**Kick-off: four-axis assembly robot**

Customers who build pumps and switchgear want one machine that picks parts from trays, presses them in and turns screws. We will make a SCARA robot arm: two links that swing level, and a tool at the end that can be raised and turned.

- **Volume and cost:** 500 a year; works cost up to €6,000, without the cabinet.
- **Work:** reach 825 mm, stroke 200 mm, payload 10 kg rated and 20 kg at most. It presses with 540 N up or down at full reach, and turns the tool with 20 N m continuously.
- **Speed:** 9 m/s at the tool with both links swinging, 1.5 m/s in lift, 1,000°/s in roll.
- **Range:** ±125° at each link, ±300° at the tool. Repeatability ±0.03 mm in the level plane.
- **Room:** with the tool's seat raised, all that swings passes over fixtures 140 mm high, counted from the pedestal's top. The tool's seat must come down to within 25 mm of that top. The cell's roof is at 750 mm.
- **Mass:** 50 kg at most, for two fitters.
- **Pedestal:** top plate 290 x 220 mm, four M12 on 215 x 166 mm, and two 6 mm dowels 160 mm apart, 104 mm ahead of the rear bolts. The foot may not overhang.
- **Tools:** they clamp on a 25 mm h7 shaft with a flat. Their lines run through it and need 11 mm clear.
- **Cabinet:** four 230 V servo drives, 2.9 kW together, and 24 V and 5 V DC.
- **Services:** four 6 mm air lines and 20 signal lines to the outer link. Robots stand close together, so no line may hang outside.
- **Environment:** IP40, 0 to 40 °C, two shifts.
- **Safety:** ISO 10218-1, in a guarded cell. The tool may not drop when power fails, and an operator must be able to lower it with the drives off.

# The design

**1. Loads at full reach**

I split the reach into links of 375 and 450 mm. Being nearly equal, they fold the tool back to 291 mm from the shoulder axis at ±140°.

- Tilt at the shoulder: 540 N x 0.825 m = 446 N m. The arms' weight adds about 140 N m. With a 780 N peak thrust the sum is 784 N m.
- Swing: 10 kg x 0.825² = 6.8 kg m². The stretched arms add about 8.5, so the shoulder turns about 15.3 kg m².

**2. Lift the shaft, not the arm**

A lifting column would carry about 30 kg of arms, so pressing up with 540 N would cost it some 830 N. A hollow ball screw spline, 25 mm across with 25 mm lead, moves only the shaft and its tool.

A lift motor on top of the shaft also loses. The raised shaft ends at 647 mm, and a 141 mm motor above it would reach 788 mm, over the 750 mm limit. Both tool motors therefore stand beside the shaft and drive its nuts by belts.

**3. Drives on their own joints**

The elbow motor could sit in the base and drive a belt through the arm. It weighs 2.2 kg, so that saves 2.2 x 0.375² = 0.31 kg m², or 2% of the swing, and the belt takes the harness's room. I put the motor on the elbow axis.

Both joints use cycloidal reducers with their own output bearings, so neither needs a separate joint bearing.

| Axis | Drive | Needed | Given |
|---|---|---|---|
| Shoulder | 1,000 W, 81:1 | 784 N m tilt | 880 N m tilt; 304 N m peak torque, about 20 rad/s² |
| Elbow | 750 W, 33:1 | about 195 N m, to hold 20 kg against a full shoulder swing | 200 N m peak |
| Lift | 750 W, belt 30:36 | 648 N: 540 N, and 108 N for shaft and 10 kg | 2.4 N m x 36/30 x 2π / 0.025 m x 0.9 = 651 N |
| Roll | 400 W, gearhead 10:1, belt 20:40 | 20 N m | 1.27 N m x 20 x 0.9 = 23 N m |

When it presses up, the lift also carries shaft and tool. Equal pulleys would give 543 N and leave only 435 N with 10 kg, so the motor's pulley has 30 teeth to the nut's 36.

At 45 N m peak the roll belt pulls 45 / 0.051 m = 880 N of its 1,400 N, so it has 8 mm pitch and 20 mm width. The motors add up to the cabinet's 2.9 kW.

**4. A harness that twists on the joint axes**

Fourteen lines in a 27 mm sleeve can't pass a reducer whose input shaft is 30 mm across and holds a 19 mm motor shaft. A hollow reducer would push the motor off the axis and add a belt. Instead, the harness crosses each joint on the side away from its reducer: over the arm at the shoulder, under it at the elbow.

Each sleeve is tied only at its ends. About 350 mm is free to twist, so ±140° makes 400° a metre. Bends are 35 mm in radius, and 29 mm at the top of the column.

A column behind the shoulder and a post beyond the elbow carry the lines round the arm. Both stand inside the wedge that the arm leaves free at ±145°.

**5. An inner arm from one extruded box**

A cast arm needs a pattern and a long core. The 120 x 60 mm section is constant, so 6063-T6 extrusion does the same work with one cheap die. Its top and bottom walls are 10 mm and its sides 5 mm.

At the hatch the stress is about 20 MPa with the arm stretched, so I expect stiffness to govern. The peak at the hatch's corners, with the twist that a bent elbow adds, is still to be worked out against the 70 MPa or so that 6063-T6 bears in fatigue. At each reducer a boss, 39.6 mm high, is bedded in epoxy in the 40 mm cavity. Most output screws pass through both walls and the boss; two at the shoulder and three at the elbow lie in the harness's way and hold only the reducer's cover. I estimate that this arm's bending alone lets the tool drop 0.3 mm under 20 kg; this is to be tested.

**6. Castings and cover at 500 a year**

Base, shoulder cap, elbow housing and tray are hollow and carry machined seats. I sand cast them in A356 over cores: four pressure dies would burden the €6,000 target. This asks for draft of 1.2° or more on most walls, and 2.5 mm of stock on machined faces.

The dome gets the one plastic mould. Its turret stands 197 mm above a rim 166 mm wide, where a thermoformed sheet would thin badly. PC-ABS, 3 mm thick, keeps its wall and forms the sunken port ledge.

**7. Ends of travel**

The controller stops both links at ±140°. Polyurethane bumpers touch at 140.5° and metal at 143.5°, before column or post is reached.

- Shoulder: 304 N m / 0.089 m = 3.4 kN on a pad of 22 x 20 mm, about 8 MPa.
- Elbow: 200 N m / 0.053 m = 3.8 kN on 18 x 14 mm, less the 6.5 mm screw hole, about 17 MPa.

Steel or 7075 parts take harder blows, though none from full speed, and can be renewed. The shaft meets a buffer 3 mm past each end of its stroke.

**8. Power off**

The lift brake holds 3.2 N m. Shaft and load, 21 kg, ask 21 x 9.81 x 0.025 / 2π x 30/36 = 0.68 N m. A button on the turret opens both tool brakes in short pulses, so the load comes down in steps. The links swing level and have no brakes.

**Making**

- Sand cast, milled and painted: base, cap, elbow housing, tray.
- Extruded, sawn and milled: inner arm.
- Laser cut: lids, end plates, motor plates, panels.
- Turned: adapters, covers, pulleys, collars, cable bushes.
- Milled: nut bracket, stop block, striker.
- Bought: servos, reducers, gearhead, screw spline with nuts, belts, motor pulleys, connectors, harness loom.

**Assembly and service**

1. Screw the adapter to the shoulder reducer and lower both into the base. Bring the motor in from below.
2. Fit stop sleeve and reducer cover. Bond the bosses into the arm, let them cure, and bolt the arm on.
3. Build the elbow reducer into the tray and bolt it through the arm. Fit bushes, elbow motor, elbow housing and cap.
4. Thread the harness, plugs first. Tie it to its saddles and close their lids.
5. Fit spline nut and roll drive, then shaft and bracket, then lift drive. Jack the belts tight.
6. Fit port panel, connector plate, encoder cell and remaining lids. Lower the dome last; it lifts off with every line in place.

The shoulder motor leaves by a hatch under the foot. Arms and harness stay on, but the robot must come off its pedestal.

**Check against the brief**

- Reach 825 mm and stroke 200 mm: met. Payload: 10 kg met, as it and the shaft take 108 N of the lift's 651 N and the elbow needs less than with 20 kg; 20 kg to be tested, because the elbow has only about 5 N m in hand.
- Thrust: met downward, 651 N and the weight against 540 N. Upward not shown yet with 10 kg: shaft and tool take 108 N from the 651 N, which leaves 543 N, but the 0.9 for belt and screw is assumed. It is to be measured; under 0.895 the lift needs a stronger motor or a smaller motor pulley. With 20 kg, 651 - 206 = 445 N remain for continuous use, and the 780 N peak leaves 780 - 206 = 574 N for short presses. That peak tilts the shoulder by 784 of its 880 N m.
- Roll torque: 23 N m against 20 N m by calculation; whether the motor bears this continuously under the closed dome at 40 °C is to be tested.
- Speed: to be tested, because the motors must run at 3,700 to 4,800 rpm, above the 3,000 rpm of their rated power. The gearing then gives 6.2 rad/s x 0.825 m + 11.8 rad/s x 0.45 m = 10.4 m/s; lift 1.5 m/s, at 4,320 rpm; roll 1,300°/s.
- Range: met, ±140° and ±360°; the earlier stops named below must leave both links their ±125°. With the elbow beyond 133° and the shoulder beyond 85° to the same side, dome and cap would meet, so the controller shuts that corner out.
- Repeatability: to be tested.
- Room: met. The lowest swinging screw heads are at 164 mm, the shaft reaches 0 mm, and the top is at 647 mm.
- Mass: met by estimate, 42 kg; to be weighed.
- Pedestal: met, foot about 255 x 196 mm on the given holes.
- Tool shaft: met, 25 mm h7 with a flat; 13 mm clear at the narrowest place, the end plug.
- Cabinet: met, 2.9 kW; the battery named below comes on top, and the buyer has yet to agree to it.
- Services: met as far as the outer link, four tubes and 20 lines, all inside. From the port panel the tool's own lines loop in the open to the shaft's top, and must stay under the roof. Taken strictly, this loop misses the brief, so we ask the buyer whether it may stay outside.
- IP40: missed at the upper buffer round the shaft. Its 26 mm bore leaves 1.3 mm over each of the shaft's grooves, so a 1 mm wire gets through; a wiper ring must close this. The ring gap round the spline nut is 0.6 mm, because 1 mm would lie right at the limit. The other joints are to be tested.
- 0 to 40 °C and two shifts: to be tested, above all the harness's twist life.
- ISO 10218-1: missed at the links' stops; the rest is to be assessed with the cabinet's stop circuit. At rated load the shoulder holds about 294 J at full speed and its bumper takes about 30 J, so only the drives can stop a fast arm. The shoulder's stop must take the 294 J and the motor's push unaided: 318 J over the 7 mm from bumper to column, or 45 kN, so it must begin just past the brief's ±125°, where 31 mm bring this down to 13 kN. An absorber for this and its mounts are to be worked out, and the elbow's likewise; both are to be tested.
- Tool held at power failure: the brake holds 3.2 N m against 0.68 N m; how far the tool sinks while it closes is to be tested. Lowering with the drives off: to be tested; it needs the 24 V supply. A mains failure cuts that too, so a 24 V battery in the cabinet feeds the button's line alone; on the brakes' own lines it could hold them open and let the tool drop.
- Works cost: not costed; this must be done from suppliers' quotes before release. Sand patterns, one extrusion die, flat laser parts and reducers with built-in bearings serve it.

**Next**

The model that follows doesn't have the links' earlier stops or the wiper ring yet; they, the costing and the buyer's answers hold up its release.

design.py (build123d, millimetres) builds the pieces and their assembly, and ends with product, the parts list, where each made piece names the folder of its shop programs. Its other words: bodies: what moves as one, the first standing still; joins: how the copies of a body hold; joints: a tree, each at 0 in the pose drawn; stops: copies that meet at the end of a range; couples: gears, screws, belts and cables; cables: drawn only; order: each copy with the way it comes from, and how far; show: about six seconds of the product at work; stands: false if it is held, hung or bolted down; mounted: what a wall, door or bench holds; slings: cloth or cord fast to two bodies; in_place: wound, tied or threaded where it sits; carries: the load of its use; yearly: how many are made in a year; spec: the ratings, loads, sizes and flows of such a product; drives: what moves each axis; tools: tool points with their payload; unit: two parts of one bought reducer or screw. Part 1 of 4:

FILE: design.py
"""ISR20SC SCARA robot, floor version: reach 825, stroke 200, payload 10 kg rated and 20 kg at most."""

import math
from collections import namedtuple
from functools import cache

from build123d import *


# Heights count from the floor. Base, cap and inner arm count x from the J1 axis; tray, dome and elbow housing from the J2 axis.
L1, L2, STROKE, SWING, ROLL, LEAD = 375, 450, 200, 140, 360, 25
# J1 and J2 meet their bumpers at the first angle and metal at the second; column and post leave the inner arm free to the third
STOP_ANGLE, SOLID_ANGLE, FREE_ANGLE = 140.5, 143.5, 145
Bumper = namedtuple("Bumper", "w h t")
J1_BUMPER, J2_BUMPER, BUMPER_SINK, BUMPER_WEB, BUMPER_THREAD = Bumper(22, 20, 15), Bumper(18, 14, 10), 6.5, 4, 7
OVERTRAVEL = 3  # of the quill, from each end of its stroke to a buffer
STOCK, DRAFT, CORE_DRAFT, FILLET, PRINT = 2.5, 1.2, 2, 3, 15  # of the sand castings; a core's print is this long
SLOPE, CORE_SLOPE = (math.tan(math.radians(angle)) for angle in (DRAFT, CORE_DRAFT))
FIT, LEAD_IN = 0.04, 0.5  # play of a pilot, taken off the spigot, and its chamfer
EDGE_BREAK = 0.5  # chamfer on the cut edges of castings and large lids that a hand meets
CLOSE_FIT = 0.02  # play of the turned pilots that centre a motor
DOWEL_FIT = 0.02  # a dowel is so tight in the piece that keeps it, and so free in its mate
LID = 1.5  # all lids and end plates
PITCH = {3: 0.5, 4: 0.7, 5: 0.8, 6: 1, 8: 1.25}
CLEAR = {3: 3.4, 4: 4.5, 5: 5.5, 6: 6.6, 8: 9}
SINK = {4: 8, 5: 9.5, 6: 11, 8: 14}  # counterbores for cap screws
UP = (Align.CENTER, Align.CENTER, Align.MIN)

# A group of holes: where they lie, the height of their mouths, their size, their depth, and whether they point down (-1) or up (1).
Holes = namedtuple("Holes", "points z d depth way", defaults=[-1])


def polar(radius, angle, x=0, y=0):
    return x + radius * math.cos(math.radians(angle)), y + radius * math.sin(math.radians(angle))


def ring(circle, count, start=0, x=0):
    return [polar(circle / 2, start + 360 * k / count, x) for k in range(count)]


def pairs(*points):
    return [(x, side * y) for x, y in points for side in (-1, 1)]


def around(at, points):
    return [(at[0] + x, at[1] + y) for x, y in points]


def gated(points, way):
    """An output's screws in two sets: those that pass through a boss, and those that lie in its gate, which opens along x."""
    inside = [(x, y) for x, y in points if x * way > 0 and abs(y) < GATE / 2]
    return [point for point in points if point not in inside], inside


# Cycloidal reducers with their own output bearings. Lengths count from the back, to the flange's two faces and to the output's.
Reducer = namedtuple("Reducer", "od body hub behind ring length pilot case_screw outer screw thread inner ratio")
J1_REDUCER = Reducer(142, 120, 110, 21, 42, 65, 70, 5, ring(132, 16), 5, 12, ring(94, 16, 11.25), 81)
J2_REDUCER = Reducer(110, 110, 85, 0, 40, 54, 50, 4, ring(102, 12), 5, 16, ring(74, 16), 33)
CYCLOID_RECESS, CYCLOID_SHAFT, CYCLOID_NOSE = 80, 30, 5
# At each reducer a boss ties the arm's two walls together: across and bore. The harness leaves it by a gate
J1_BOSS, J2_BOSS, GATE, GATE_CORNER = (108, 80), (88, 60), 42, 2
BOND = 0.2  # epoxy on each face of a boss, which takes up the tolerance of the arm's unmachined cavity
(J1_THROUGH, J1_GATE), (J2_THROUGH, J2_GATE), HEAD_SINK = gated(J1_REDUCER.inner, 1), gated(J2_REDUCER.inner, -1), 5.5
CORD, GROOVE_W, GROOVE_DEPTH = 2, 2.6, 1.5  # O-rings and their face grooves

# Servo motors with the usual 80 and 60 mm flanges, and the roll gearhead
Frame = namedtuple("Frame", "side corner pilot circle screw shaft reach flange")
FRAME_80 = Frame(80, 102, 70, 90, 6, 19, 35, 8)
FRAME_60 = Frame(60, 80, 50, 70, 5, 14, 30, 7)
Servo = namedtuple("Servo", "frame length brake")  # length behind the flange, and how much of it the brake takes
J1_MOTOR, J2_MOTOR, J3_MOTOR, J4_MOTOR = Servo(FRAME_80, 119, 0), Servo(FRAME_80, 107, 0), Servo(FRAME_80, 141, 34), Servo(FRAME_60, 120, 28)
ENCODER_CAP, PLUG_OUT, PLUG_W, PLUG_H = 32, 10, 18, 14
GEAR_LENGTH, GEAR_PILOT, GEAR_CIRCLE, GEAR_SHAFT, GEAR_REACH, GEAR_RATIO = 70, 50, 70, 16, 35, 10
GEAR_SHOULDER_D, GEAR_SHOULDER = 22, 7.5
KEY_19, KEY_14, KEY_LENGTH = 6, 5, 20  # DIN 6885 A
ADAPTER_D, ADAPTER, ADAPTER_SPIGOT, ADAPTER_SCREW = J2_REDUCER.od, 16, 3, J2_REDUCER.case_screw  # motor adapters
J1_ADAPTER_SCREWS = Holes(J2_REDUCER.outer[::2], 0, ADAPTER_SCREW, 11, 1)  # in the back of the shoulder's reducer
ADAPTER_SEAL, J1_COVER_SEAL, J2_COVER_SEAL, MOTOR_SEAL = 85, 74, 58, 75  # O-ring bores
COVER_SPIGOT, MOTOR_THREAD = 2, 9.5

# Base
BACK, FLARE_X = -177, -147  # the rear face, and where the sides begin to flare
FOOT_FRONT, FOOT_HALF, FOOT_TOP, FOOT_CORNER = 75, 98, 19.5, 10
FOOT_BOLTS = Holes(pairs((-159, 83), (56, 83)), 14, 14, 14)  # M12 on 215 x 166
FOOT_DOWELS = Holes(pairs((-55, 80)), 0, 6, 19.5, 1)
BOLT_PAD, BOLT_SPOT, RELIEF_HALF, RELIEF = 17, 26, 54, 3.5
BARREL_R, BASE_HALF, DECK = 74, 61, 194
WAIST_X, WAIST_LOW, WAIST_DEPTH, WAIST_RAMP = -82, 41, 3, 7
WAIST_HIGH = 169
COLUMN_R, COLUMN_TOP = 50, 271
ARM_W = 120
COLUMN_FLAT = math.floor(polar(-BACK, FREE_ANGLE)[1] - ARM_W / 2)  # from the column's axis to the two flats that face the swung arm
BASE_WALL, BASE_FLOOR, DECK_UNDER, COLUMN_WALL, COLUMN_FLANGE = 10, 13, 183, 8, 17
J1_SEAT, J1_SEAT_UNDER, J1_PASSAGE = 174, 148, J1_REDUCER.body + 1  # the reducer's seat, the foot of the wall round it, and the bore under it
J1_BACK = J1_SEAT - J1_REDUCER.behind
J1_MOTOR_FACE = J1_BACK - ADAPTER
J1_RING = Holes(J1_REDUCER.outer, J1_SEAT, J1_REDUCER.case_screw, 11)
STOP_R, STOP_SLEEVE, STOP_SLEEVE_H, SOCKET_CORNER, SOCKET_PLAY = 89, (25, 20), 53, 5.5, 0.1
J1_STOP = Holes([(-STOP_R, 0)], 170, 8, 13)
STOP_BOSS, STOP_HEAD = 38, 9  # width of the boss under the sleeve, and depth of its counterbore
ZERO_HOLE = Holes([(-108, -30)], DECK, 4, 6)  # for the pin that masters J1
PURGE_ANGLE, PURGE_Z, PURGE_D = 100, 124, 6  # a port for purge air in the waist, shut by a screw
PURGE = Rot(0, 0, PURGE_ANGLE) * Location((BARREL_R - WAIST_DEPTH, 0, PURGE_Z), (0, 90, 0))
BASE_EARTH = Holes([(-161, -7)], BASE_FLOOR - 2, 4, BASE_FLOOR - 2 - RELIEF)
EARTH_FACE_X, EARTH_FACE_D, EARTH_FACE_H = -142, 50, 4  # the bare face that is cut for it from the hatch
HATCH_X, HATCH_LENGTH, HATCH_W, HATCH_CORNER = -56, 200, 84, 16  # opening in the foot, by which the shoulder motor drops out
BASE_LID_SCREWS = Holes(pairs((-145, 48), (-60, 48), (25, 48)), RELIEF, 3, 5.5, 1)
WINDOW_Z, WINDOW_W, WINDOW_H = 98, 82, 136  # opening in the back
DUCT_X, DUCT_LENGTH, DUCT_W = -153, 34, 32  # the harness's way up the column
CAP_SCREWS = Holes(pairs((-163, 27), (-150, 23)), COLUMN_TOP, 6, 11)
CAP_DOWELS = Holes(pairs((-170, 38)), COLUMN_TOP, 5, 6)

# Connector plate: places across and in height, seen from behind
PLATE_W, PLATE_H, PLATE_T, PLATE_SUNK = 106, 154, 4, 2
PLATE_SCREWS = [(y, WINDOW_Z + z) for z, y in pairs((-62, 47), (0, 47), (62, 47))]
PLATE_THREAD = Holes(PLATE_SCREWS, 0, 4, BASE_WALL + 1.5)
REAR = Plane((BACK, 0, 0), (0, -1, 0), (-1, 0, 0)).location  # the back of the base, with z outward
POWER_AT, ENCODER_AT, USER_AT, EARTH_BAR_AT = (-21, 80), (23, 68), (23, 102), (0, 128)
AIR_AT = [(y, 150) for y in (-30, -10, 10, 30)]
# The power socket is a heavy-duty rectangular connector in a bulkhead housing, size 10 B
POWER_FLANGE, POWER_HOUSING, POWER_INSERT, POWER_CUT, POWER_DEPTH = (43, 93, 4), (43, 73, 29), (34, 57), (35, 60), 16
POWER_HOLES = pairs((-16, 41.5), (16, 41.5))
EARTH_BAR, EARTH_BAR_HOLES, EARTH_WAYS = (76, 8, 8), [(-33, 0), (33, 0)], [6 * k - 24 for k in range(9)]
LUG_T, LUG_REACH, LUG_R, LOCK_WASHER = 0.8, 15, 2.2, (8, 4.3, 0.5)  # of an earth terminal
LID_WASHER = (6, 3.2, 0.4)  # serrated; it earths a lid through its screw

# The harness ends in plugs. Their sockets snap into a panel on two spacers, one behind the connector plate and one in the tray
MOTOR_PLUG, SIGNAL_PLUG, USER_PLUG, BRAKE_PLUG = (13, 13), (8, 10), (9, 24), (11, 7)  # across and along the panel; each supply has a plug of its own
PLUGS = {  # size and place, counted from between the spacers
    "roll motor": (MOTOR_PLUG, (27, 17)), "lift motor": (MOTOR_PLUG, (20, 37)), "elbow motor": (MOTOR_PLUG, (13, 57)),
    "roll encoder": (SIGNAL_PLUG, (-28, 17)), "lift encoder": (SIGNAL_PLUG, (-21, 37)), "elbow encoder": (SIGNAL_PLUG, (-14, 57)),
    "user": (USER_PLUG, (-6, 32)), "brakes": (BRAKE_PLUG, (7, 17)),
}
PLUG_PANEL_W, PLUG_PANEL_FROM, PLUG_PANEL_TO, SPACER, SPACERS = 74, -7, 70, (10, 5.3, 75), [(-30, 0), (30, 0)]
SOCKET_TAIL, SOCKET_MOUTH, PLUG_END, EAR, EAR_T, EAR_BARB, WINDOW_PLAY = 12, 9, 18, 1.8, 0.8, 0.5, 0.15
BASE_PANEL_Z, TRAY_PANEL_X = 40, 56

# Fittings held by a nut: thread, pitch, head across and high, length behind the head
Fitting = namedtuple("Fitting", "d pitch head high length")
BIG_SOCKET = Fitting(25, 1.5, 30, 20, 16)
USER_SOCKET = Fitting(16, 1, 19, 4, 16)
AIR_UNION, BUTTON, LAMP = Fitting(12, 1, 14, 8, 18), Fitting(12, 1, 14, 5, 16), Fitting(22, 1.5, 30, 29, 18)
PANEL_NUT, LAMP_BEZEL, LAMP_LENS = 4, 12, 28

# Shoulder cap
CAP_R, CAP_HALF, CAP_UNDER, CAP_TOP, CAP_WALL = 64.5, 51.5, 288, 343, 5
CAP_LID_SCREWS = Holes(pairs((-169, 42), (-76, 48.5), (29, 51.5)), CAP_TOP, 3, 7)
LAMP_AT = (-137, -28)
CAP_SCREW_SEAT, CABLE_HOLE = 287, 56

# The encoders' cell and its board lie under the cap's lid
CELL_D, CELL_LENGTH, CLIP_REACH, BOARD_T, BOARD_HOLE = 14.5, 50, 13, 1.6, 3.2
BATTERY_BOARD, BATTERY_BOARD_AT, BATTERY_BOARD_HOLES = (64, 24), (-85, 28), [(-27, 0), (27, 0)]
BATTERY_HEADERS = {"cell": (-17, 6), "new cell": (-17, -6), "encoders": (16, 0)}
BATTERY_BOARD_SCREWS = Holes([(BATTERY_BOARD_AT[0] + x, BATTERY_BOARD_AT[1] + y) for x, y in BATTERY_BOARD_HOLES], 301, 3, 7.5)
CLIP_SCREW = Holes([(BATTERY_BOARD_AT[0], -17)], BATTERY_BOARD_SCREWS.z, 4, 7.5)

# Inner arm
ARM_UNDER, ARM_TOP, ARM_REAR, ARM_FRONT = 225, 285, -63, 445
ARM_FLANGE, ARM_WEB, ARM_SEAT = 10, 5, 1.5  # walls of the extrusion and depth of the reducers' seats
END_SCREWS = pairs((-25, 54), (25, 54))  # as (height from the middle, y)
BLOCK_REAR, BLOCK_CORNER, BLOCK_FRONT, BLOCK_H, BLOCK_LAND, BLOCK_X = 72, 88, 97, 26, 4, 86  # under each bumper a land of metal takes the harder blows
BLOCK_SCREWS = Holes(pairs((BLOCK_X, 9)), ARM_UNDER, 6, ARM_FLANGE, 1)
BLOCK_DOWELS = Holes(pairs((BLOCK_X, 22)), ARM_UNDER, 8, ARM_FLANGE, 1)
BUSH_BORE, BUSH_FLANGE, BUSH_LIP, BUSH_SPIGOT, BUSH_GAP = 48, 62, 1.5, 9, 0.5
BARB, BARB_LENGTH, FINGERS, FINGER_T, FINGER_ROOT, FINGER_SLIT = 0.4, 2.5, 12, 1.2, 1, 6
FOIL_D, FOIL_BORE, FOIL_T = 114, 63, 0.5  # over the heads of the reducers' screws
ARM_HATCH_X, ARM_HATCH, ARM_LID = 150, (70, 58), (92, 70)  # in the underside
ARM_LID_SCREWS = Holes(pairs((ARM_HATCH_X - 40.5, 28), (ARM_HATCH_X + 40.5, 28)), ARM_UNDER, 3, 7, 1)
ARM_EARTH, ARM_EARTH_FACE = Holes([(ARM_HATCH_X + 17, 8)], ARM_TOP - ARM_FLANGE + 0.3, 4, 5.8, 1), 32  # over the hatch

# Harness: laid up round, and in a braided sleeve through each joint; packed four by three up the elbow's post
SLEEVE_D, SLEEVE_WALL, LAY, CAP_BEND, JOINT_BEND, CABLE_PITCH = 27, 0.5, 250, 29, 35, 6.6
FIXED_BEND = 3.3  # radius of a line that lies still, in its own diameters
CAP_RUN, ARM_RUN, ELBOW_RUN = 326.5, 258.5, 184.5  # heights of its middle: in the cap, over J2 and under it
HUMP, BOW = 8, 20  # its slack: it arches on the shoulder's side of the arm's saddle, and swings aside on the elbow's
PACK_W, PACK_H = 4 * CABLE_PITCH, 3 * CABLE_PITCH
SADDLE_W, SADDLE_BAR, SADDLE_LENGTH, SADDLE_SPAN, NOTCH_W, NOTCH_H, TIE_W, TIE_T = 30, 12, 32, 16, 6, 2.5, 4.8, 1.3
SADDLE_TIES, SLEEVE_END, ELBOW_SADDLE_X = (-9, 9), 4, 88  # a sleeve stands so far past its tie
TIE_POST, TIE_REACH, TIE_UP = (10, 6.4, 25), 21, 10.5  # a spacer under a screw's head, how far from it the harness runs, and the tie's height
LINER, LINER_CORNER = (120, 40, 0.5), 5  # lies between sleeve and metal, over and under each joint

# Elbow housing. Its post stands off the middle, inside the wedge that the inner arm leaves free
ELBOW_R, ELBOW_UNDER, ELBOW_TOP, ELBOW_WALL = 63, 168, 221, 4.5
POST_AT, POST_ANGLE, POST_LENGTH, POST_W, POST_CORNER = (144, 7.3), 37, 57, 34, 10
POST_DUCT, POST_TOP = (30, 23), 289
POST_SCREWS = Holes([polar(side * TIE_REACH, POST_ANGLE, *POST_AT) for side in (-1, 1)], POST_TOP, 5, 12)
POST_DOWELS = Holes([polar(side * 21, POST_ANGLE - 23.5, *POST_AT) for side in (-1, 1)], POST_TOP, 5, 6)
ELBOW_LID_SCREWS = Holes([polar(56.5, 125), polar(56.5, 245), (73, -31.5), (74, 46.5), polar(22.5, POST_ANGLE, *POST_AT)], ELBOW_UNDER, 3, 7, 1)

# Outer arm. The rim's plan is a nose circle, two tail corners, and flat arcs between them
NOSE_X, NOSE_R, BELLY_X, BELLY_HALF, TAIL_X, TAIL_Y, TAIL_R = 446, 77, 205, 83, -15, 18, 57
RIM, TRAY_UNDER, NOSE_UNDER, TRAY_DRAFT = 334, 287, 267, 5
CHIN_X, CHIN_R = 454, 69  # the part of the nose that hangs below the tray
NOSE_BOSS_D, NOSE_BOSS_UNDER, NOSE_BORE = 50, 245, 41.2
TRAY_WALL, TRAY_FLOOR, LIP_IN, LIP_TOP, LUG_TOP = 8.5, 5, 3.8, 339, 347
J2_SEAT, J2_PASSAGE, J2_WALL = 320, 90, 72  # the reducer's seat, the bore under it, and the radius of the wall round both
J2_BACK = J2_SEAT + J2_REDUCER.ring
J2_OUTPUT, J2_MOTOR_FACE = J2_BACK - J2_REDUCER.length, J2_BACK + ADAPTER
J2_RING = Holes(J2_REDUCER.outer, J2_SEAT, J2_REDUCER.case_screw, 10.5)
# The elbow's stop: a dog on the reducer's cover, with a bumper on each flank, swings in a recess under the tray and meets a striker
DOG_R, DOG_HUB, DOG_W, DOG_UNDER, DOG_STEP, DOG_BUMPER_X, RECESS_R, RECESS_TAIL, RECESS_TOP = 63, 86, 16, 2, 5, 53, 66.5, -64, 305
DOG_LAND = round(DOG_W / 2 + J2_BUMPER.t - polar(DOG_R - 3, SOLID_ANGLE - STOP_ANGLE)[1], 1)
STRIKER_FRONT, STRIKER_H, STRIKER_PLAY = -45, 17.5, 0.5
STRIKER_SCREW, STRIKER_DOWELS = Holes([(-57, 0)], RECESS_TOP, 5, 9.5, 1), Holes(pairs((-54, 11)), RECESS_TOP, 8, 10, 1)
ROLL_RELIEF, ROLL_RELIEF_UNDER = 112, 302  # round the roll pulley
POST_SEAT = 299  # under the heads of the post's screws
BELT_LID_X, BELT_LID, BELT_WINDOW = (210, 339), (30, 152), (18, 66)
BELT_LID_SCREWS = Holes(pairs(*((x + dx, 71) for x in BELT_LID_X for dx in (-10, 10))), TRAY_UNDER, 3, 5.5, 1)
FIXTURE_HOLES = Holes(pairs(*((x, 43) for x in BELT_LID_X)), TRAY_UNDER, 6.6, TRAY_FLOOR + 1, 1)  # under the belt lids
BRAKE_BOARD, BRAKE_BOARD_AT, BRAKE_BOARD_HOLES = (46, 54), (98, -37), [(x, y) for x in (-19, 19) for y in (-23, 9)]
BRAKE_HEADERS = {"supply": (-7, 6), "button": (8, 6), "lift": (8, -20), "roll": (-8, -20)}
BRAKE_BOARD_SCREWS = Holes([(BRAKE_BOARD_AT[0] + x, BRAKE_BOARD_AT[1] + y) for x, y in BRAKE_BOARD_HOLES], 312, 3, 7)
TRAY_EARTH = Holes([(92, 22)], 312, 4, 8.5)
TRAY_SPACERS = Holes([(TRAY_PANEL_X, y) for y, _ in SPACERS], RIM, 5, 15)
DOME_SCREWS, DOME_SCREW_Z = (-10, 10), 341  # in the tail
SCAR_POCKET = Holes([(BELLY_X, BELLY_HALF + 2)], RIM, 10, 0.8)  # in the far side of the rim, under the scar of the dome's gate

# Dome. Roof, crease and shoulder run from tail to nose as Bezier curves with these control values
DOME_WALL = 3
ROOF, CROWN_R = (458, 564, 568, 553, 555, 503, 499, 400), 236
CREASE, CREASE_HIGH, CREASE_STEP = (400, 437, 407, 407, 370), (12, 6), (4, 1.5)
SHOULDER_DOWN, SHOULDER_IN = (50, 21, 26), (29, 19, 20)
SKIRT_LEAN, SIDE_LEAN = 2.3, 5.7
TURRET_REAR, TURRET_FRONT, TURRET_R, TURRET_TOP, TURRET_BLEND, TURRET_LEAN = 334, 448, 38, 531, 9, 1.2

# Well in the turret, and the port panel on which its ledge lies
WELL_R, WELL_FLOOR = 35.5, 520
PANEL_R, PANEL_T, LEDGE_R, LEDGE_FILLET, LEDGE_ROOT = 33.5, 3, 27, 1, DOME_WALL / 2
GUARD_D, GUARD_WALL, QUILL_HOLE = 50, 1, 50.3  # the tube into which the top collar sinks
PANEL_UNDER, LEDGE_TOP = WELL_FLOOR - PANEL_T, WELL_FLOOR + DOME_WALL
LEDGE_SCREWS = Holes(pairs((345, 30.5), (430, 30.5)), WELL_FLOOR, 3, PANEL_T)
PANEL_AIR, PANEL_USER, PANEL_BUTTON = pairs((360, 11), (383, 11)), (339, 0), (317, 0)
PANEL_POSTS, PANEL_POST_D, PANEL_POST_THREAD = pairs((408, 17)), 12, 10

# Quill: ball screw spline 25 x 25; the tool end is 25 h7 with a flat
QUILL_D, QUILL_BORE, QUILL_TIP, QUILL_TOP = 25, 18, 200, 644
FLAT_ANGLE, FLAT_FROM, FLAT_LENGTH, FLAT_DEPTH = -35, 9, 10, 0.8
COLLAR_D, COLLAR_H, COLLAR_ANGLE, COLLAR_SCREW, COLLAR_SEAT, COLLAR_SINK, SLIT = 44, 11, 42, 16, 7.5, 7.6, 1.5
LOW_COLLAR, TOP_COLLAR = 229, QUILL_TOP - COLLAR_H
BUFFER_D, BUFFER_BORE, BUFFER_T, DROP_BUFFER_T = 40, 26, 5, 25
PLUG = Fitting(20, 1, 28, 3, 12)  # screwed into the quill's top, its flange sunk in the collar
PLUG_BORE, PLUG_NECK, PLUG_RELIEF, PLUG_PINS, PLUG_PLAY = 13, 18.4, 2, Holes(pairs((0, 11.5)), PLUG.high, 2.5, PLUG.high), 0.4
NUT_RING, NUT_FLANGE, NUT_FLANGE_T, NUT_BODY, NUT_HUB, NUT_TAIL, NUT_PILOT = 58, 72, 6, 15, 47, 40, 30
NUT_CIRCLE, HUB_CIRCLE = 64, 39
SPLINE_SEAT, SPLINE_HUB, SCREW_SEAT, SCREW_HUB = 289, 311, 374, 353
SPLINE_TAIL, SCREW_TAIL = LOW_COLLAR + COLLAR_H + BUFFER_T + OVERTRAVEL, 397
# The stop cup stands on the screw nut's fixed ring; the top collar lands on its buffer
CUP_SEAT, CUP_TOP = SCREW_SEAT + NUT_FLANGE_T, TOP_COLLAR - DROP_BUFFER_T - STROKE - OVERTRAVEL
CUP_D, CUP_BORE, CUP_HOLE, CUP_FLANGE, CUP_ROOF, CUP_STEP, GUARD_PLAY = 54, 43, 27, 5, 6, 3, 0.5
CUP_LIP, BUFFER_SQUEEZE = 3, 0.4  # the buffer is pressed in behind a lip
GUARD_LENGTH = WELL_FLOOR - CUP_TOP + CUP_STEP - GUARD_PLAY
SPLINE_SCREWS = Holes(ring(NUT_CIRCLE, 6, 0, L2), SPLINE_SEAT, 4, 8)

# HTD forms: pitch; from the pitch line to the belt's back and to the pulley's rim; depth, root radius and crest radius of a groove
Form = namedtuple("Form", "pitch back land depth root crest")
HTD_5M, HTD_8M, FLANK = Form(5, 1.17, 0.57, 2.16, 1.6, 0.48), Form(8, 1.9, 0.69, 3.55, 2.65, 0.8), 6
BELT_TOOTH = [(0.116, 0.38), (0.214, 0.32), (0.288, 0.194), (0.32, 0)]  # along and deep, in pitches

# Belt drives: form; teeth of the motor's pulley, of the nut's and of the belt; width; height of the middle
Belt = namedtuple("Belt", "form small large teeth width z")
LIFT_BELT, ROLL_BELT = Belt(HTD_5M, 30, 36, 102, 12, 343.5), Belt(HTD_8M, 20, 40, 93, 20, 317)
PULLEY_FLANGE, FLANGE_OUT, LIFT_HUB, ROLL_HUB, ROLL_DISH, PULLEY_WEB, LIFT_BORE, LIFT_HOLE = 1.5, 2.5, 8, 3, 78, 8, 27, 4.8
END_WASHER, SLOT_WASHER = (22, 6.6, 2), (17, 6.4, 3)


def pitch_radius(belt, teeth):
    return teeth * belt.form.pitch / (2 * math.pi)


def centres(belt):
    """The distance between the pulleys at which the belt is taut."""
    free = (belt.teeth - (belt.small + belt.large) / 2) * belt.form.pitch
    return (free + math.sqrt(free**2 - 8 * pitch_radius(belt, belt.large - belt.small) ** 2)) / 4


LIFT_X, ROLL_X = round(L2 - centres(LIFT_BELT), 1), round(L2 - centres(ROLL_BELT), 1)
MOTOR_PLATE_T, MOTOR_PLATE_W, LIFT_PLATE, ROLL_PLATE, SLIDE, PAD_Y, PAD_D = 6, 144, 84, 66, 3.2, 62, 16
JACK_SLEEVE, JACK_SLOT, JACK_D, JACK_LENGTH = (8, 6.2, 5.5), 8.3, 4, 16  # a jack screw bears on a sleeve round each rear screw
LIFT_PADS = Holes(pairs((LIFT_X - 26, PAD_Y), (LIFT_X + 26, PAD_Y)), 365, 6, 15)
ROLL_PADS = Holes(pairs((ROLL_X - 17, PAD_Y), (ROLL_X + 17, PAD_Y)), RIM, 6, 15)
LIFT_FACE, ROLL_FACE = LIFT_PADS.z + MOTOR_PLATE_T, ROLL_PADS.z + MOTOR_PLATE_T

# Nut bracket
BRACKET_REAR, BRACKET_FRONT, BRACKET_HALF, BRACKET_NOSE, BRACKET_T, LEG_IN, LEG_SEAT = 399, 450, 68, 42, 13, 54, 354
BRACKET_SCREWS = Holes(pairs((409, 61), (441, 61)), RIM, 6, 12)
BRACKET_DOWELS = Holes(pairs((425, 61)), RIM, 5, 6)
SCREW_NUT_SCREWS = Holes(ring(NUT_CIRCLE, 6, 0, L2), SCREW_SEAT, 4, BRACKET_T)


def place(x=0, y=0, z=0, flip=False, turn=0):
    """Where a piece stands: upright or upside down, and turned about the vertical."""
    return Pos(x, y, z) * Rot(0, 0, turn) * Rot(180 * flip, 0, 0)


def drill(holes, d=None, depth=None):
    """Plain holes in the part that is being built."""
    with Locations([place(x, y, holes.z, holes.way < 0) for x, y in holes.points]):
        Cylinder((d or holes.d) / 2, depth or holes.depth, align=UP, mode=Mode.SUBTRACT)


def tap(holes):
    """Blind threads, with the tap drill three pitches deeper."""
    drill(holes)
    drill(holes, holes.d - PITCH[holes.d], holes.depth + 3 * PITCH[holes.d])


def mated(dowels):
    """The holes of the piece that slips onto the dowels."""
    return dowels._replace(depth=dowels.depth + 1, way=-dowels.way)


def ream(dowels, fit=-DOWEL_FIT):
    """Blind dowel holes, with the drill a little deeper."""
    drill(dowels, dowels.d + fit)
    drill(dowels, dowels.d - 0.2, dowels.depth + 1.5)


def bore(d, low, high, x=0, y=0):
    with Locations((x, y, low)):
        Cylinder(d / 2, high - low, align=UP, mode=Mode.SUBTRACT)


def lead_in(d, z, way=-1, x=0):
    """The chamfer at the mouth of a bore."""
    with Locations(place(x, 0, z, way < 0)):
        Cone(d / 2 + LEAD_IN, d / 2 - LEAD_IN, 2 * LEAD_IN, align=UP, mode=Mode.SUBTRACT)


def bosses(points, d, root, tip, mode=Mode.ADD):
    """Drafted round bosses, d across at the tip, that flare into the face at their root."""
    height, sunk = abs(tip - root), 0.3
    foot = d / 2 + height * CORE_SLOPE
    with BuildPart(mode=Mode.PRIVATE) as boss:
        with BuildSketch(Plane.XZ) as section:
            Polygon((0, -1), (foot + FILLET + 0.2, -1), (foot + FILLET + 0.2, -sunk), (foot, -sunk), (d / 2, height), (0, height), align=None)
            fillet(section.vertices().sort_by_distance((foot, 0))[0], FILLET)
        revolve(section.sketch, Axis.Z)
    with Locations([place(x, y, root, tip < root) for x, y in points]):
        add(boss.part, mode=mode)


def turned(*profile, x=0, mode=Mode.ADD):
    """A body of revolution about a vertical axis, from (radius, height) corners."""
    with BuildSketch(Plane.XZ) as section:
        Polygon(*[(x + r, z) for r, z in profile], align=None)
    revolve(section.sketch, Axis((x, 0, 0), (0, 0, 1)), mode=mode)


def at_height(sketch, z):
    return Pos(0, 0, z) * sketch


def tapered(sketch, start, end, angle=DRAFT, mode=Mode.ADD):
    """The sketch drawn from one height to another, narrowing by the draft."""
    with BuildPart() as body:
        prism(sketch, min(start, end), max(start, end))
        draft(body.faces().filter_by(Plane.XY, reverse=True), Plane.XY.offset(start), math.copysign(angle, end - start))
    add(body.part, mode=mode)


def prism(sketch, low, high, mode=Mode.ADD):
    extrude(at_height(sketch, low), high - low, (0, 0, 1), mode=mode)


def oblong(length, width, corner, x=0, y=0, turn=0):
    with BuildSketch() as sketch:
        with Locations((x, y)):
            RectangleRounded(length, width, corner, rotation=turn)
    return sketch.sketch


def discs(points, d):
    with BuildSketch() as sketch:
        with Locations(points):
            Circle(d / 2)
    return sketch.sketch


def lugged(plan, lugs, corner):
    """The plan of a cored room, with lugs that stand in from its wall and are blended into it."""
    with BuildSketch() as sketch:
        add(plan)
        add(lugs, mode=Mode.SUBTRACT)
        offset(amount=-corner)
        offset(amount=corner)
    return sketch.sketch


def edges_at(part, z, within=0.01):
    return part.edges().filter_by(lambda e: abs(e.bounding_box().min.Z - z) < within and abs(e.bounding_box().max.Z - z) < within)


def faces_at(part, z):
    return part.faces().filter_by(Plane.XY).filter_by(lambda f: abs(f.center().Z - z) < 0.01)


def break_edges(part, z):
    """Chamfers the outline of each face that lies at that height."""
    chamfer([edge for face in faces_at(part, z) for edge in face.outer_wire().edges()], EDGE_BREAK)


# ---------------------------------------------------------------- base and shoulder cap


def keyhole(back, half, radius, corner):
    """The plan of base and cap: square at the back, flaring into a circle about the J1 axis."""
    flare = (FLARE_X**2 + half**2 - radius**2) / (2 * (radius - half))
    touch = Vector(FLARE_X, half + flare) * (radius / (radius + flare))
    with BuildSketch() as plan:
        with BuildLine():
            Polyline((FLARE_X, -half), (back, -half), (back, half), (FLARE_X, half))
            RadiusArc((FLARE_X, half), touch, -flare)
            ThreePointArc(touch, (radius, 0), (touch.X, -touch.Y))
            RadiusArc((touch.X, -touch.Y), (FLARE_X, -half), -flare)
        make_face()
        fillet(plan.vertices().filter_by(lambda v: abs(v.X - back) < 0.01), corner)
    return plan.sketch


def gable(low, high, reach=110):
    """A slab whose top and bottom fall away from the base's parting plane, y = 0, by the draft."""
    fall = reach * SLOPE
    with BuildPart() as slab:
        with BuildSketch(Plane.YZ):
            Polygon((-reach, low + fall), (0, low), (reach, low + fall), (reach, high - fall), (0, high), (-reach, high - fall), align=None)
        extrude(amount=250, both=True)
    return slab.part


def beside_column(distance, level, way, corner):
    """A cutter for all that lies beyond the column's two flats, from a height upward (1) or downward (-1), with its edge rounded."""
    with BuildPart() as cutter:
        with BuildSketch(Plane(Vector(BACK, 0), (*polar(1, FREE_ANGLE - 90), 0), (*polar(1, FREE_ANGLE - 180), 0))) as section:
            foot = distance + 90 * SLOPE * min(way, 0)
            Polygon((distance, level), (distance + 40, level), (distance + 40, level + way * 90), (foot, level + way * 90), align=None)
            fillet(section.vertices().sort_by_distance((distance, level))[0], corner)
        extrude(amount=50, both=True)
        mirror(about=Plane.XZ)
    return cutter.part


def column_room():
    """Half round about the middle of the rear face, and flat behind the column's flats."""
    with BuildSketch() as plan:
        with Locations((BACK, 0)):
            Circle(COLUMN_R - COLUMN_WALL)
        for angle in (FREE_ANGLE - 90, 90 - FREE_ANGLE):
            with Locations(polar(COLUMN_FLAT - COLUMN_WALL + 11, angle, BACK)):
                Rectangle(20, 80, rotation=angle, mode=Mode.SUBTRACT)
        split(bisect_by=Plane.YZ.offset(BACK + COLUMN_WALL - 1))
        fillet(plan.vertices().group_by(Axis.X)[0], 4)
    return plan.sketch


def stop_socket():
    return oblong(*STOP_SLEEVE, SOCKET_CORNER, -STOP_R)


def waist():
    """The sunken panel round the barrel, as a cutter."""
    inner = keyhole(BACK, BASE_HALF - WAIST_DEPTH, BARREL_R - WAIST_DEPTH, 5)
    ramp = math.degrees(math.atan(WAIST_DEPTH / WAIST_RAMP))
    outer = keyhole(BACK, BASE_HALF + WAIST_DEPTH, BARREL_R + WAIST_DEPTH, 12)
    with BuildPart() as cutter:
        for y, grow in ((BASE_HALF + 1, -10), (BASE_HALF + 16, 30)):
            with BuildSketch(Plane.XZ.offset(y)) as side:
                with Locations((WAIST_X - grow, WAIST_LOW - 4 - grow)):
                    Rectangle(200, 220, align=Align.MIN)
                fillet(side.vertices().group_by(Axis.X)[0].sort_by(Axis.Y)[0], 32 + grow)
        loft(ruled=True)
        mirror(about=Plane.XZ)
        with Locations((-20, 0, 0)):
            Box(120, 180, 220, align=(Align.MIN, Align.CENTER, Align.MIN))
        with Locations((0, 0, WAIST_LOW - WAIST_RAMP / 2)):
            Box(400, 200, WAIST_HIGH - WAIST_LOW + WAIST_RAMP, align=UP, mode=Mode.INTERSECT)
        tapered(outer, WAIST_LOW - WAIST_RAMP, WAIST_LOW + WAIST_RAMP + 2, ramp, Mode.SUBTRACT)
        tapered(outer, WAIST_HIGH + WAIST_RAMP, WAIST_HIGH - WAIST_RAMP - 2, ramp, Mode.SUBTRACT)
        prism(inner, 0, DECK, Mode.SUBTRACT)
    return cutter.part


def bolt_pads():
    """The sunken corners of the foot, as drafted cutters."""
    with BuildPart() as pads:
        for x, y in FOOT_BOLTS.points:
            along, across = math.copysign(1, x), math.copysign(1, y)
            with BuildSketch(Location((x, y, FOOT_BOLTS.z + 1.8), (-across * DRAFT, 0, along * across * DRAFT))):
                with Locations((along * (35 - BOLT_PAD), across * (38 - BOLT_PAD))):
                    RectangleRounded(70, 70, 12)
            extrude(amount=10)
    return pads.part


@cache
def base_blank():
    """The outside of the base as cast, with stock on foot and column."""
    back = BACK - PLATE_SUNK
    with BuildPart() as barrel:
        prism(keyhole(back - 20, BASE_HALF, BARREL_R, 5), 5, DECK + 5)
        add(gable(0, DECK), mode=Mode.INTERSECT)
        fillet(barrel.edges().filter_by(lambda e: e.bounding_box().min.Z > DECK - 3 and abs(e.center().Y) > 20 and e.center().X > back - 14), 2.5)
        add(waist(), mode=Mode.SUBTRACT)
    with BuildPart() as column:
        with BuildSketch(Plane.XZ) as section:
            with Locations((BACK, DECK - 6)):
                Rectangle(COLUMN_R + 7.8, COLUMN_TOP + 10 - DECK, align=Align.MIN)
            with Locations((BACK + COLUMN_R, DECK - 1.4)):
                RectangleRounded(40, 200, 8, align=Align.MIN, mode=Mode.SUBTRACT)
        revolve(section.sketch, Axis((BACK, 0, 0), (0, 0, 1)))
        add(beside_column(COLUMN_FLAT, DECK - 1.6, 1, 8), mode=Mode.SUBTRACT)
    with BuildPart() as base:
        add(gable(-STOCK - 2, FOOT_TOP))
        add(barrel.part)
        fillet(
            base.edges().filter_by(lambda e: abs(e.center().Z - FOOT_TOP) < 2 and 20 < abs(e.center().Y) < BARREL_R + 1 and back - 14 < e.center().X < BARREL_R),
            4,
        )
        add(column.part)
        with BuildSketch(Plane.XY.offset(-10)) as outline:
            fall = FOOT_HALF * SLOPE
            Polygon(
                (back, 0), (back + fall, -FOOT_HALF), (FOOT_FRONT - fall / 2, -FOOT_HALF), (FOOT_FRONT + fall / 2, 0),
                (FOOT_FRONT - fall / 2, FOOT_HALF), (back + fall, FOOT_HALF), align=None,
            )
            fillet(outline.vertices().filter_by(lambda v: abs(v.Y) > 1), FOOT_CORNER)
        extrude(amount=COLUMN_TOP + 30, mode=Mode.INTERSECT)
        add(gable(-STOCK - 3, COLUMN_TOP + STOCK + 0.5), mode=Mode.INTERSECT)
        add(bolt_pads(), mode=Mode.SUBTRACT)
    return base.part


@cache
def base_room():
    """The cored inside of the base, with the openings through which the core stands in its prints."""
    wall, under = BASE_WALL, J1_SEAT_UNDER
    with BuildPart() as room:
        prism(keyhole(BACK + wall - 1, BASE_HALF - wall + 1, BARREL_R - WAIST_DEPTH - wall, 4), BASE_FLOOR, DECK_UNDER)
        turned((0, under), (BARREL_R - 8, under), (BARREL_R + 4, under + 12), (BARREL_R + 4, DECK), (0, DECK), mode=Mode.SUBTRACT)
        prism(oblong(2 * STOP_BOSS, STOP_BOSS, STOP_BOSS / 2 - 1, STOP_BOSS / 2 - STOP_R), under, DECK, Mode.SUBTRACT)
        prism(column_room(), DECK_UNDER - 10, COLUMN_TOP - COLUMN_FLANGE)
        prism(oblong(DUCT_LENGTH - 1, DUCT_W, 7, DUCT_X), DECK_UNDER, COLUMN_TOP + 30)
        prism(oblong(HATCH_LENGTH, HATCH_W, HATCH_CORNER, HATCH_X), -35, BASE_FLOOR + 1)
        passage, seat = J1_PASSAGE / 2 - STOCK, J1_REDUCER.od / 2 - STOCK
        turned((0, under - 1), (passage, under - 1), (passage, J1_SEAT + STOCK), (seat, J1_SEAT + STOCK), (seat, DECK + 30), (0, DECK + 30))
        extrude(REAR * oblong(WINDOW_W, WINDOW_H, 8, 0, WINDOW_Z), -wall - 1)
        extrude(REAR * oblong(PLATE_W + 3, PLATE_H + 3, 5, 0, WINDOW_Z), 2 * PRINT)  # the connector plate's flat seat
    return room.part


def make_base():
    with BuildPart() as base:
        add(base_blank())
        add(base_room(), mode=Mode.SUBTRACT)
        Box(400, 220, COLUMN_TOP, align=UP, mode=Mode.INTERSECT)
        Box(400, 2 * RELIEF_HALF, RELIEF, align=UP, mode=Mode.SUBTRACT)
        break_edges(base, 0)
        for z in (RELIEF, COLUMN_TOP):  # the relief's two ends, and the column's back, which stands out behind the cap
            chamfer(edges_at(base, z).filter_by(GeomType.LINE).filter_by(lambda e: not BACK < e.center().X < FOOT_FRONT), EDGE_BREAK)
        drill(FOOT_BOLTS._replace(way=1), BOLT_SPOT)
        drill(FOOT_BOLTS)
        drill(FOOT_DOWELS)
        bore(EARTH_FACE_D, BASE_EARTH.z, BASE_EARTH.z + EARTH_FACE_H, EARTH_FACE_X)
        drill(BASE_EARTH)
        bore(J1_REDUCER.od, J1_SEAT, DECK + 1)
        bore(J1_PASSAGE, J1_SEAT_UNDER - 1, J1_SEAT)
        lead_in(J1_PASSAGE, J1_SEAT)
        prism(stop_socket(), J1_STOP.z, DECK + 1, Mode.SUBTRACT)
        ream(CAP_DOWELS)
        drill(ZERO_HOLE)
        with Locations(PURGE * place(flip=True)):
            Cylinder(PURGE_D / 2, BASE_WALL + 1, align=UP, mode=Mode.SUBTRACT)
        for holes in (J1_RING, J1_STOP, CAP_SCREWS, BASE_LID_SCREWS):
            tap(holes)
        with Locations([REAR * place(x, y, flip=True) for x, y in PLATE_THREAD.points]):
            Cylinder(PLATE_THREAD.d / 2, PLATE_THREAD.depth, align=UP, mode=Mode.SUBTRACT)
    return base.part


def cap_plan(inset=0):
    return keyhole(BACK + inset, CAP_HALF - inset, CAP_R - inset, max(6 - inset, 3))


@cache
def cap_blank():
    """The outside of the shoulder cap as cast."""
    floor, top = CAP_UNDER + CAP_WALL, CAP_TOP + STOCK
    with BuildPart() as stub:  # the top of the column, blended into the cap's underside
        with BuildSketch(Plane.XZ) as section:
            low = COLUMN_TOP - STOCK
            Polygon(
                (BACK, low), (BACK + COLUMN_R - 0.1, low), (BACK + COLUMN_R + 0.4, CAP_UNDER + 0.1),
                (BACK + COLUMN_R + 6.3, CAP_UNDER + 0.1), (BACK + COLUMN_R + 6.3, floor), (BACK, floor), align=None,
            )
            fillet(section.vertices().sort_by_distance((BACK + COLUMN_R, CAP_UNDER))[0], 5.9)
        revolve(section.sketch, Axis((BACK, 0, 0), (0, 0, 1)))
        add(beside_column(COLUMN_FLAT + 0.3, CAP_UNDER + 0.2, -1, FILLET), mode=Mode.SUBTRACT)
    with BuildPart() as cap:
        tapered(cap_plan(), top, CAP_UNDER)
        fillet(edges_at(cap, CAP_UNDER), 3)
        with BuildPart(mode=Mode.ADD):
            tapered(cap_plan(), top, COLUMN_TOP - 2 * STOCK)
            add(stub.part, mode=Mode.INTERSECT)
    return cap.part


def cap_mouth():
    return lugged(cap_plan(CAP_WALL), discs(CAP_LID_SCREWS.points, 9), 6)


@cache
def cap_room():
    """The cored inside of the shoulder cap, with the harness's ways in and out."""
    floor = CAP_UNDER + CAP_WALL
    with BuildPart() as room:
        tapered(cap_mouth(), CAP_TOP + STOCK, floor, 1.5)
        fillet(edges_at(room, floor), FILLET)
        bosses(BATTERY_BOARD_SCREWS.points, 7, floor, BATTERY_BOARD_SCREWS.z + STOCK, Mode.SUBTRACT)
        bosses(CLIP_SCREW.points, 9, floor, CLIP_SCREW.z + STOCK, Mode.SUBTRACT)
        tapered(oblong(DUCT_LENGTH, DUCT_W, 7, DUCT_X + 1), floor + 1, COLUMN_TOP - STOCK - PRINT, CORE_DRAFT)
        tapered(discs([(0, 0)], CABLE_HOLE - 2 * STOCK), floor + 1, CAP_UNDER - PRINT, CORE_DRAFT)
    return room.part


def make_shoulder_cap():
    with BuildPart() as cap:
        add(cap_blank())
        add(cap_room(), mode=Mode.SUBTRACT)
        with Locations((0, 0, COLUMN_TOP)):
            Box(400, 200, CAP_TOP - COLUMN_TOP, align=UP, mode=Mode.INTERSECT)
        break_edges(cap, CAP_TOP)
        tap(CAP_LID_SCREWS)
        drill(Holes(CAP_SCREWS.points, CAP_SCREW_SEAT, SINK[6], 12, 1))
        drill(CAP_SCREWS._replace(way=1), CLEAR[6], CAP_SCREW_SEAT - COLUMN_TOP)
        ream(mated(CAP_DOWELS), DOWEL_FIT)
        for holes in (BATTERY_BOARD_SCREWS, CLIP_SCREW):
            drill(holes._replace(way=1), 12, STOCK + 0.5)
            tap(holes)
        bore(CABLE_HOLE, CAP_UNDER, CAP_UNDER + CAP_WALL)
        lead_in(CABLE_HOLE, CAP_UNDER, 1)
    return cap.part


def lid(outline, screws, *openings, thickness=LID):
    """A flat sheet with holes for M3 screws; openings are (points, diameter)."""
    with BuildPart() as sheet:
        prism(outline, 0, thickness)
        for points, d in ((screws, CLEAR[3]), *openings):
            if points:
                drill(Holes(points, thickness, d, thickness))
    return sheet.part


def make_cap_lid():
    with BuildPart() as sheet:
        add(lid(cap_plan(1), CAP_LID_SCREWS.points, ([LAMP_AT], LAMP.d + 0.4)))
        break_edges(sheet, LID)
    return sheet.part


def make_base_lid():
    return lid(oblong(HATCH_LENGTH + 14, 2 * RELIEF_HALF - 2, 12, HATCH_X), BASE_LID_SCREWS.points)


# ---------------------------------------------------------------- inner arm and elbow housing

ARM_MIDDLE, END_THREAD = (ARM_UNDER + ARM_TOP) / 2, 8


def arm_section():
    with BuildSketch() as section:
        RectangleRounded(ARM_W, ARM_TOP - ARM_UNDER, 2)
        RectangleRounded(ARM_W - 2 * ARM_WEB, ARM_TOP - ARM_UNDER - 2 * ARM_FLANGE, 1.5, mode=Mode.SUBTRACT)
    return section.sketch


def arm_hatch():
    return oblong(*ARM_HATCH, 10, ARM_HATCH_X)


def make_inner_arm():
    """Each reducer's screws pass through both walls and the boss between them. Harness and earth screw are reached by the hatch."""
    with BuildPart() as arm:
        extrude(Plane.YZ.offset(ARM_REAR) * Pos(0, ARM_MIDDLE) * arm_section(), ARM_FRONT - ARM_REAR)
        for x, size, points, seat, opposite, way in (
            (0, J1_REDUCER, J1_THROUGH, ARM_UNDER, ARM_TOP, 1), (L1, J2_REDUCER, J2_THROUGH, ARM_TOP, ARM_UNDER, -1),
        ):
            circle = [(x + u, v) for u, v in points]
            drill(Holes([(x, 0)], seat, size.hub, ARM_SEAT, way))
            lead_in(size.hub, seat, way, x)
            drill(Holes(circle, seat, CLEAR[size.screw], ARM_TOP - ARM_UNDER, way))
            drill(Holes(circle, opposite, SINK[size.screw], HEAD_SINK, -way))
            drill(Holes([(x, 0)], opposite, CABLE_HOLE, ARM_FLANGE, -way))
            lead_in(CABLE_HOLE, opposite, -way, x)
        prism(arm_hatch(), ARM_UNDER, ARM_UNDER + ARM_FLANGE, Mode.SUBTRACT)
        drill(BLOCK_SCREWS)
        drill(BLOCK_DOWELS, BLOCK_DOWELS.d - DOWEL_FIT)
        drill(ARM_EARTH._replace(way=-1), ARM_EARTH_FACE, 1)
        tap(ARM_EARTH)
        tap(ARM_LID_SCREWS)
        with Locations([Location((x, y, ARM_MIDDLE + z), (0, turn, 0)) for x, turn in ((ARM_REAR, 90), (ARM_FRONT, -90)) for z, y in END_SCREWS]):
            Cylinder(1.5, END_THREAD, align=UP, mode=Mode.SUBTRACT)
            Cylinder(1.25, END_THREAD + 1.5, align=UP, mode=Mode.SUBTRACT)
    return arm.part


BOSS_H = ARM_TOP - ARM_UNDER - 2 * (ARM_FLANGE + BOND)

def boss_plan(size, way):
    with BuildSketch() as plan:
        Circle(size[0] / 2)
        Circle(size[1] / 2, mode=Mode.SUBTRACT)
        with Locations((way * size[0] / 2, 0)):
            Rectangle(size[0], GATE, mode=Mode.SUBTRACT)
        fillet(plan.vertices().filter_by(lambda v: abs(v.Y) > 1), GATE_CORNER)
    return plan.sketch


def arm_boss(size, way, points):
    """Slid into the arm's open end and bedded in metal-filled epoxy; once that has cured, the reducer's screws clamp it between the walls."""
    with BuildPart() as boss:
        prism(boss_plan(size, way), 0, BOSS_H)
        drill(Holes(points, BOSS_H, CLEAR[5], BOSS_H))
    return boss.part


def make_shoulder_boss():
    return arm_boss(J1_BOSS, 1, J1_THROUGH)


def make_elbow_boss():
    return arm_boss(J2_BOSS, -1, J2_THROUGH)


def make_end_plate():
    return lid(oblong(ARM_TOP - ARM_UNDER, ARM_W, 2), END_SCREWS)


SADDLE_THREADS = Holes(pairs((0, SADDLE_SPAN / 2)), 0, 4, SADDLE_BAR, 1)


def make_arm_lid():
    """Shuts the hatch, and carries the cable saddle."""
    return lid(oblong(*ARM_LID, 5), [(x - ARM_HATCH_X, y) for x, y in ARM_LID_SCREWS.points], (SADDLE_THREADS.points, CLEAR[4]))


def post_corner(along, across):
    return polar(across * POST_W / 2, POST_ANGLE + 90, *polar(along * POST_LENGTH / 2, POST_ANGLE, *POST_AT))


def elbow_plan(inset=0):
    """A circle about the J2 axis, drawn out to the post."""
    near, far = post_corner(2 * POST_CORNER / POST_LENGTH - 1, -1), post_corner(1, 1)
    touch = [polar(ELBOW_R, math.degrees(math.atan2(y, x) + side * math.acos(ELBOW_R / math.hypot(x, y)))) for (x, y), side in ((near, -1), (far, 1))]
    with BuildSketch() as plan:
        with BuildLine():
            Polyline(touch[0], near, post_corner(1, -1), far, touch[1])
            ThreePointArc(touch[1], (-ELBOW_R, 0), touch[0])
        make_face()
        fillet(plan.vertices().sort_by(Axis.X)[-2:], POST_CORNER)
        if inset:
            offset(amount=-inset, kind=Kind.INTERSECTION)
    return plan.sketch


def post_duct():
    return oblong(*POST_DUCT, 6, *POST_AT, POST_ANGLE)


ELBOW_PARTING = ELBOW_UNDER - STOCK


@cache
def elbow_blank():
    """The outside of the elbow housing as cast."""
    post = oblong(POST_LENGTH, POST_W, POST_CORNER, *POST_AT, POST_ANGLE)
    with BuildPart() as root:  # the post's blend into the top
        prism(discs([POST_AT], 2 * POST_LENGTH), ELBOW_TOP - 2, ELBOW_TOP)
        tapered(post, ELBOW_PARTING, POST_TOP + STOCK)
        fillet(edges_at(root, ELBOW_TOP).filter_by(lambda e: math.dist(tuple(e @ 0)[:2], POST_AT) < POST_LENGTH - 1), FILLET)
        tapered(elbow_plan(2.5), ELBOW_PARTING, POST_TOP, mode=Mode.INTERSECT)
    with BuildPart() as housing:
        tapered(elbow_plan(), ELBOW_PARTING, ELBOW_TOP)
        fillet(edges_at(housing, ELBOW_TOP), 2.5)
        tapered(post, ELBOW_PARTING, POST_TOP + STOCK)
        add(root.part)
    return housing.part


def elbow_mouth():
    return lugged(elbow_plan(ELBOW_WALL), discs(ELBOW_LID_SCREWS.points, 8), 5)


@cache
def elbow_room():
    """The cored inside of the elbow housing, with the openings through which the core stands in its prints."""
    ceiling = ELBOW_TOP - ELBOW_WALL
    with BuildPart() as room:
        tapered(elbow_mouth(), ELBOW_PARTING, ceiling)
        fillet(edges_at(room, ceiling), FILLET)
        prism(post_duct(), ceiling - 2 * FILLET, POST_TOP + STOCK)
        tapered(post_duct(), POST_TOP + STOCK, POST_TOP + STOCK + PRINT, CORE_DRAFT)
        tapered(discs([(0, 0)], CABLE_HOLE - 2 * STOCK), ceiling - 1, ELBOW_TOP + PRINT, CORE_DRAFT)
    return room.part


def make_elbow_housing():
    with BuildPart() as housing:
        add(elbow_blank())
        add(elbow_room(), mode=Mode.SUBTRACT)
        with Locations((0, 0, ELBOW_UNDER)):
            Box(400, 200, POST_TOP - ELBOW_UNDER, align=UP, mode=Mode.INTERSECT)
        break_edges(housing, ELBOW_UNDER)
        tap(POST_SCREWS)
        ream(POST_DOWELS)
        tap(ELBOW_LID_SCREWS)
        bore(CABLE_HOLE, ELBOW_TOP - ELBOW_WALL, ELBOW_TOP)
        lead_in(CABLE_HOLE, ELBOW_TOP)
    return housing.part


def make_elbow_lid():
    """Carries the saddle on which the harness's twist ends."""
    with BuildPart() as sheet:
        add(lid(elbow_plan(2), ELBOW_LID_SCREWS.points, (around((ELBOW_SADDLE_X, 0), SADDLE_THREADS.points), CLEAR[4])))
        break_edges(sheet, 0)
    return sheet.part


# ---------------------------------------------------------------- tray and dome


def rim_arcs():
    """One side of the rim from nose to tail, as arcs (x, y, radius, from, to)."""
    flanks = []
    for x, y, r in ((NOSE_X, 0, NOSE_R), (TAIL_X, TAIL_Y, TAIL_R)):
        big = ((x - BELLY_X) ** 2 + (BELLY_HALF - y) ** 2 - r**2) / (2 * (BELLY_HALF - y - r))
        flanks.append((big, math.degrees(math.atan2(y - BELLY_HALF + big, x - BELLY_X))))
    (front, nose), (rear, tail) = flanks
    return [
        (NOSE_X, 0, NOSE_R, 0, nose), (BELLY_X, BELLY_HALF - front, front, nose, 90), (BELLY_X, BELLY_HALF - rear, rear, 90, tail),
        (TAIL_X, TAIL_Y, TAIL_R, tail, 180),
    ]


def rim_plan(inset=0):
    with BuildSketch() as plan:
        with BuildLine():
            for x, y, r, start, end in rim_arcs():
                CenterArc((x, y), r - inset, start, end - start)
            mirror(about=Plane.XZ)
            Line(*pairs((TAIL_X - TAIL_R + inset, TAIL_Y)))
        make_face()
    return plan.sketch


def post_recess():
    return oblong(POST_LENGTH - 1, POST_W - 1, 7, *POST_AT, POST_ANGLE)


TRAY_PARTING, TRAY_DECK, TRAY_BOTTOM = RIM + 1.6, RIM + STOCK, TRAY_UNDER + TRAY_FLOOR
BRACKET_PAD_Y = BRACKET_DOWELS.points[1][1]


def lip_plan():
    with BuildSketch() as plan:
        add(rim_plan(TRAY_WALL - 1.5))
        with Locations((TAIL_X - TAIL_R + 15, 0)):
            Rectangle(30, 200, align=(Align.MAX, Align.CENTER), mode=Mode.SUBTRACT)
    return plan.sketch


@cache
def tray_blank():
    """The outside of the tray as cast, with the print of its core."""
    with BuildPart() as depth:  # the underside, with the nose dropping out of it in a blend
        with BuildSketch(Plane.XZ) as section:
            edge = CHIN_X + CHIN_R
            Polygon(
                (CHIN_X, NOSE_UNDER), (edge, NOSE_UNDER), (edge + 8, TRAY_UNDER), (edge + 20, TRAY_UNDER), (edge + 20, TRAY_BOTTOM),
                (CHIN_X, TRAY_BOTTOM), align=None,
            )
            fillet(section.vertices().sort_by_distance((edge + 8, TRAY_UNDER))[0], 14)
        revolve(section.sketch, Axis((CHIN_X, 0, 0), (0, 0, 1)))
        with Locations((BELLY_X, 0, TRAY_UNDER)):
            Box(800, 300, 80, align=UP)
    with BuildPart() as tray:
        tapered(rim_plan(), TRAY_PARTING, NOSE_UNDER - 1, TRAY_DRAFT)
        add(depth.part, mode=Mode.INTERSECT)
        tapered(rim_plan(), TRAY_PARTING, LIP_TOP, TRAY_DRAFT)
        bosses([(L2, 0)], NOSE_BOSS_D - 1, NOSE_UNDER, NOSE_BOSS_UNDER)
        tapered(oblong(12, 34, 3, TAIL_X - TAIL_R + 8), RIM, LUG_TOP, CORE_DRAFT)  # takes the dome's screws
        tapered(lip_plan(), LIP_TOP, LIFT_PADS.z + PRINT, CORE_DRAFT)
    return tray.part


def tray_mouth():
    """The room between the elbow's seat, the side walls, and the buttresses that carry plates and bracket."""
    with BuildSketch() as lugs:
        Circle(J2_WALL)
        with Locations((J2_WALL / 2, 0)):
            Rectangle(150, 200, align=(Align.MAX, Align.CENTER))
        for x, y in ROLL_PADS.points + LIFT_PADS.points:
            add(oblong(PAD_D, 40, PAD_D / 2 - 0.5, x, y + math.copysign(20 - PAD_D / 2, y)))
        for x, y in BRACKET_DOWELS.points:
            add(oblong(47, 40, 6, x, y + math.copysign(13, y)))
    return lugged(rim_plan(TRAY_WALL), lugs.sketch, 6)
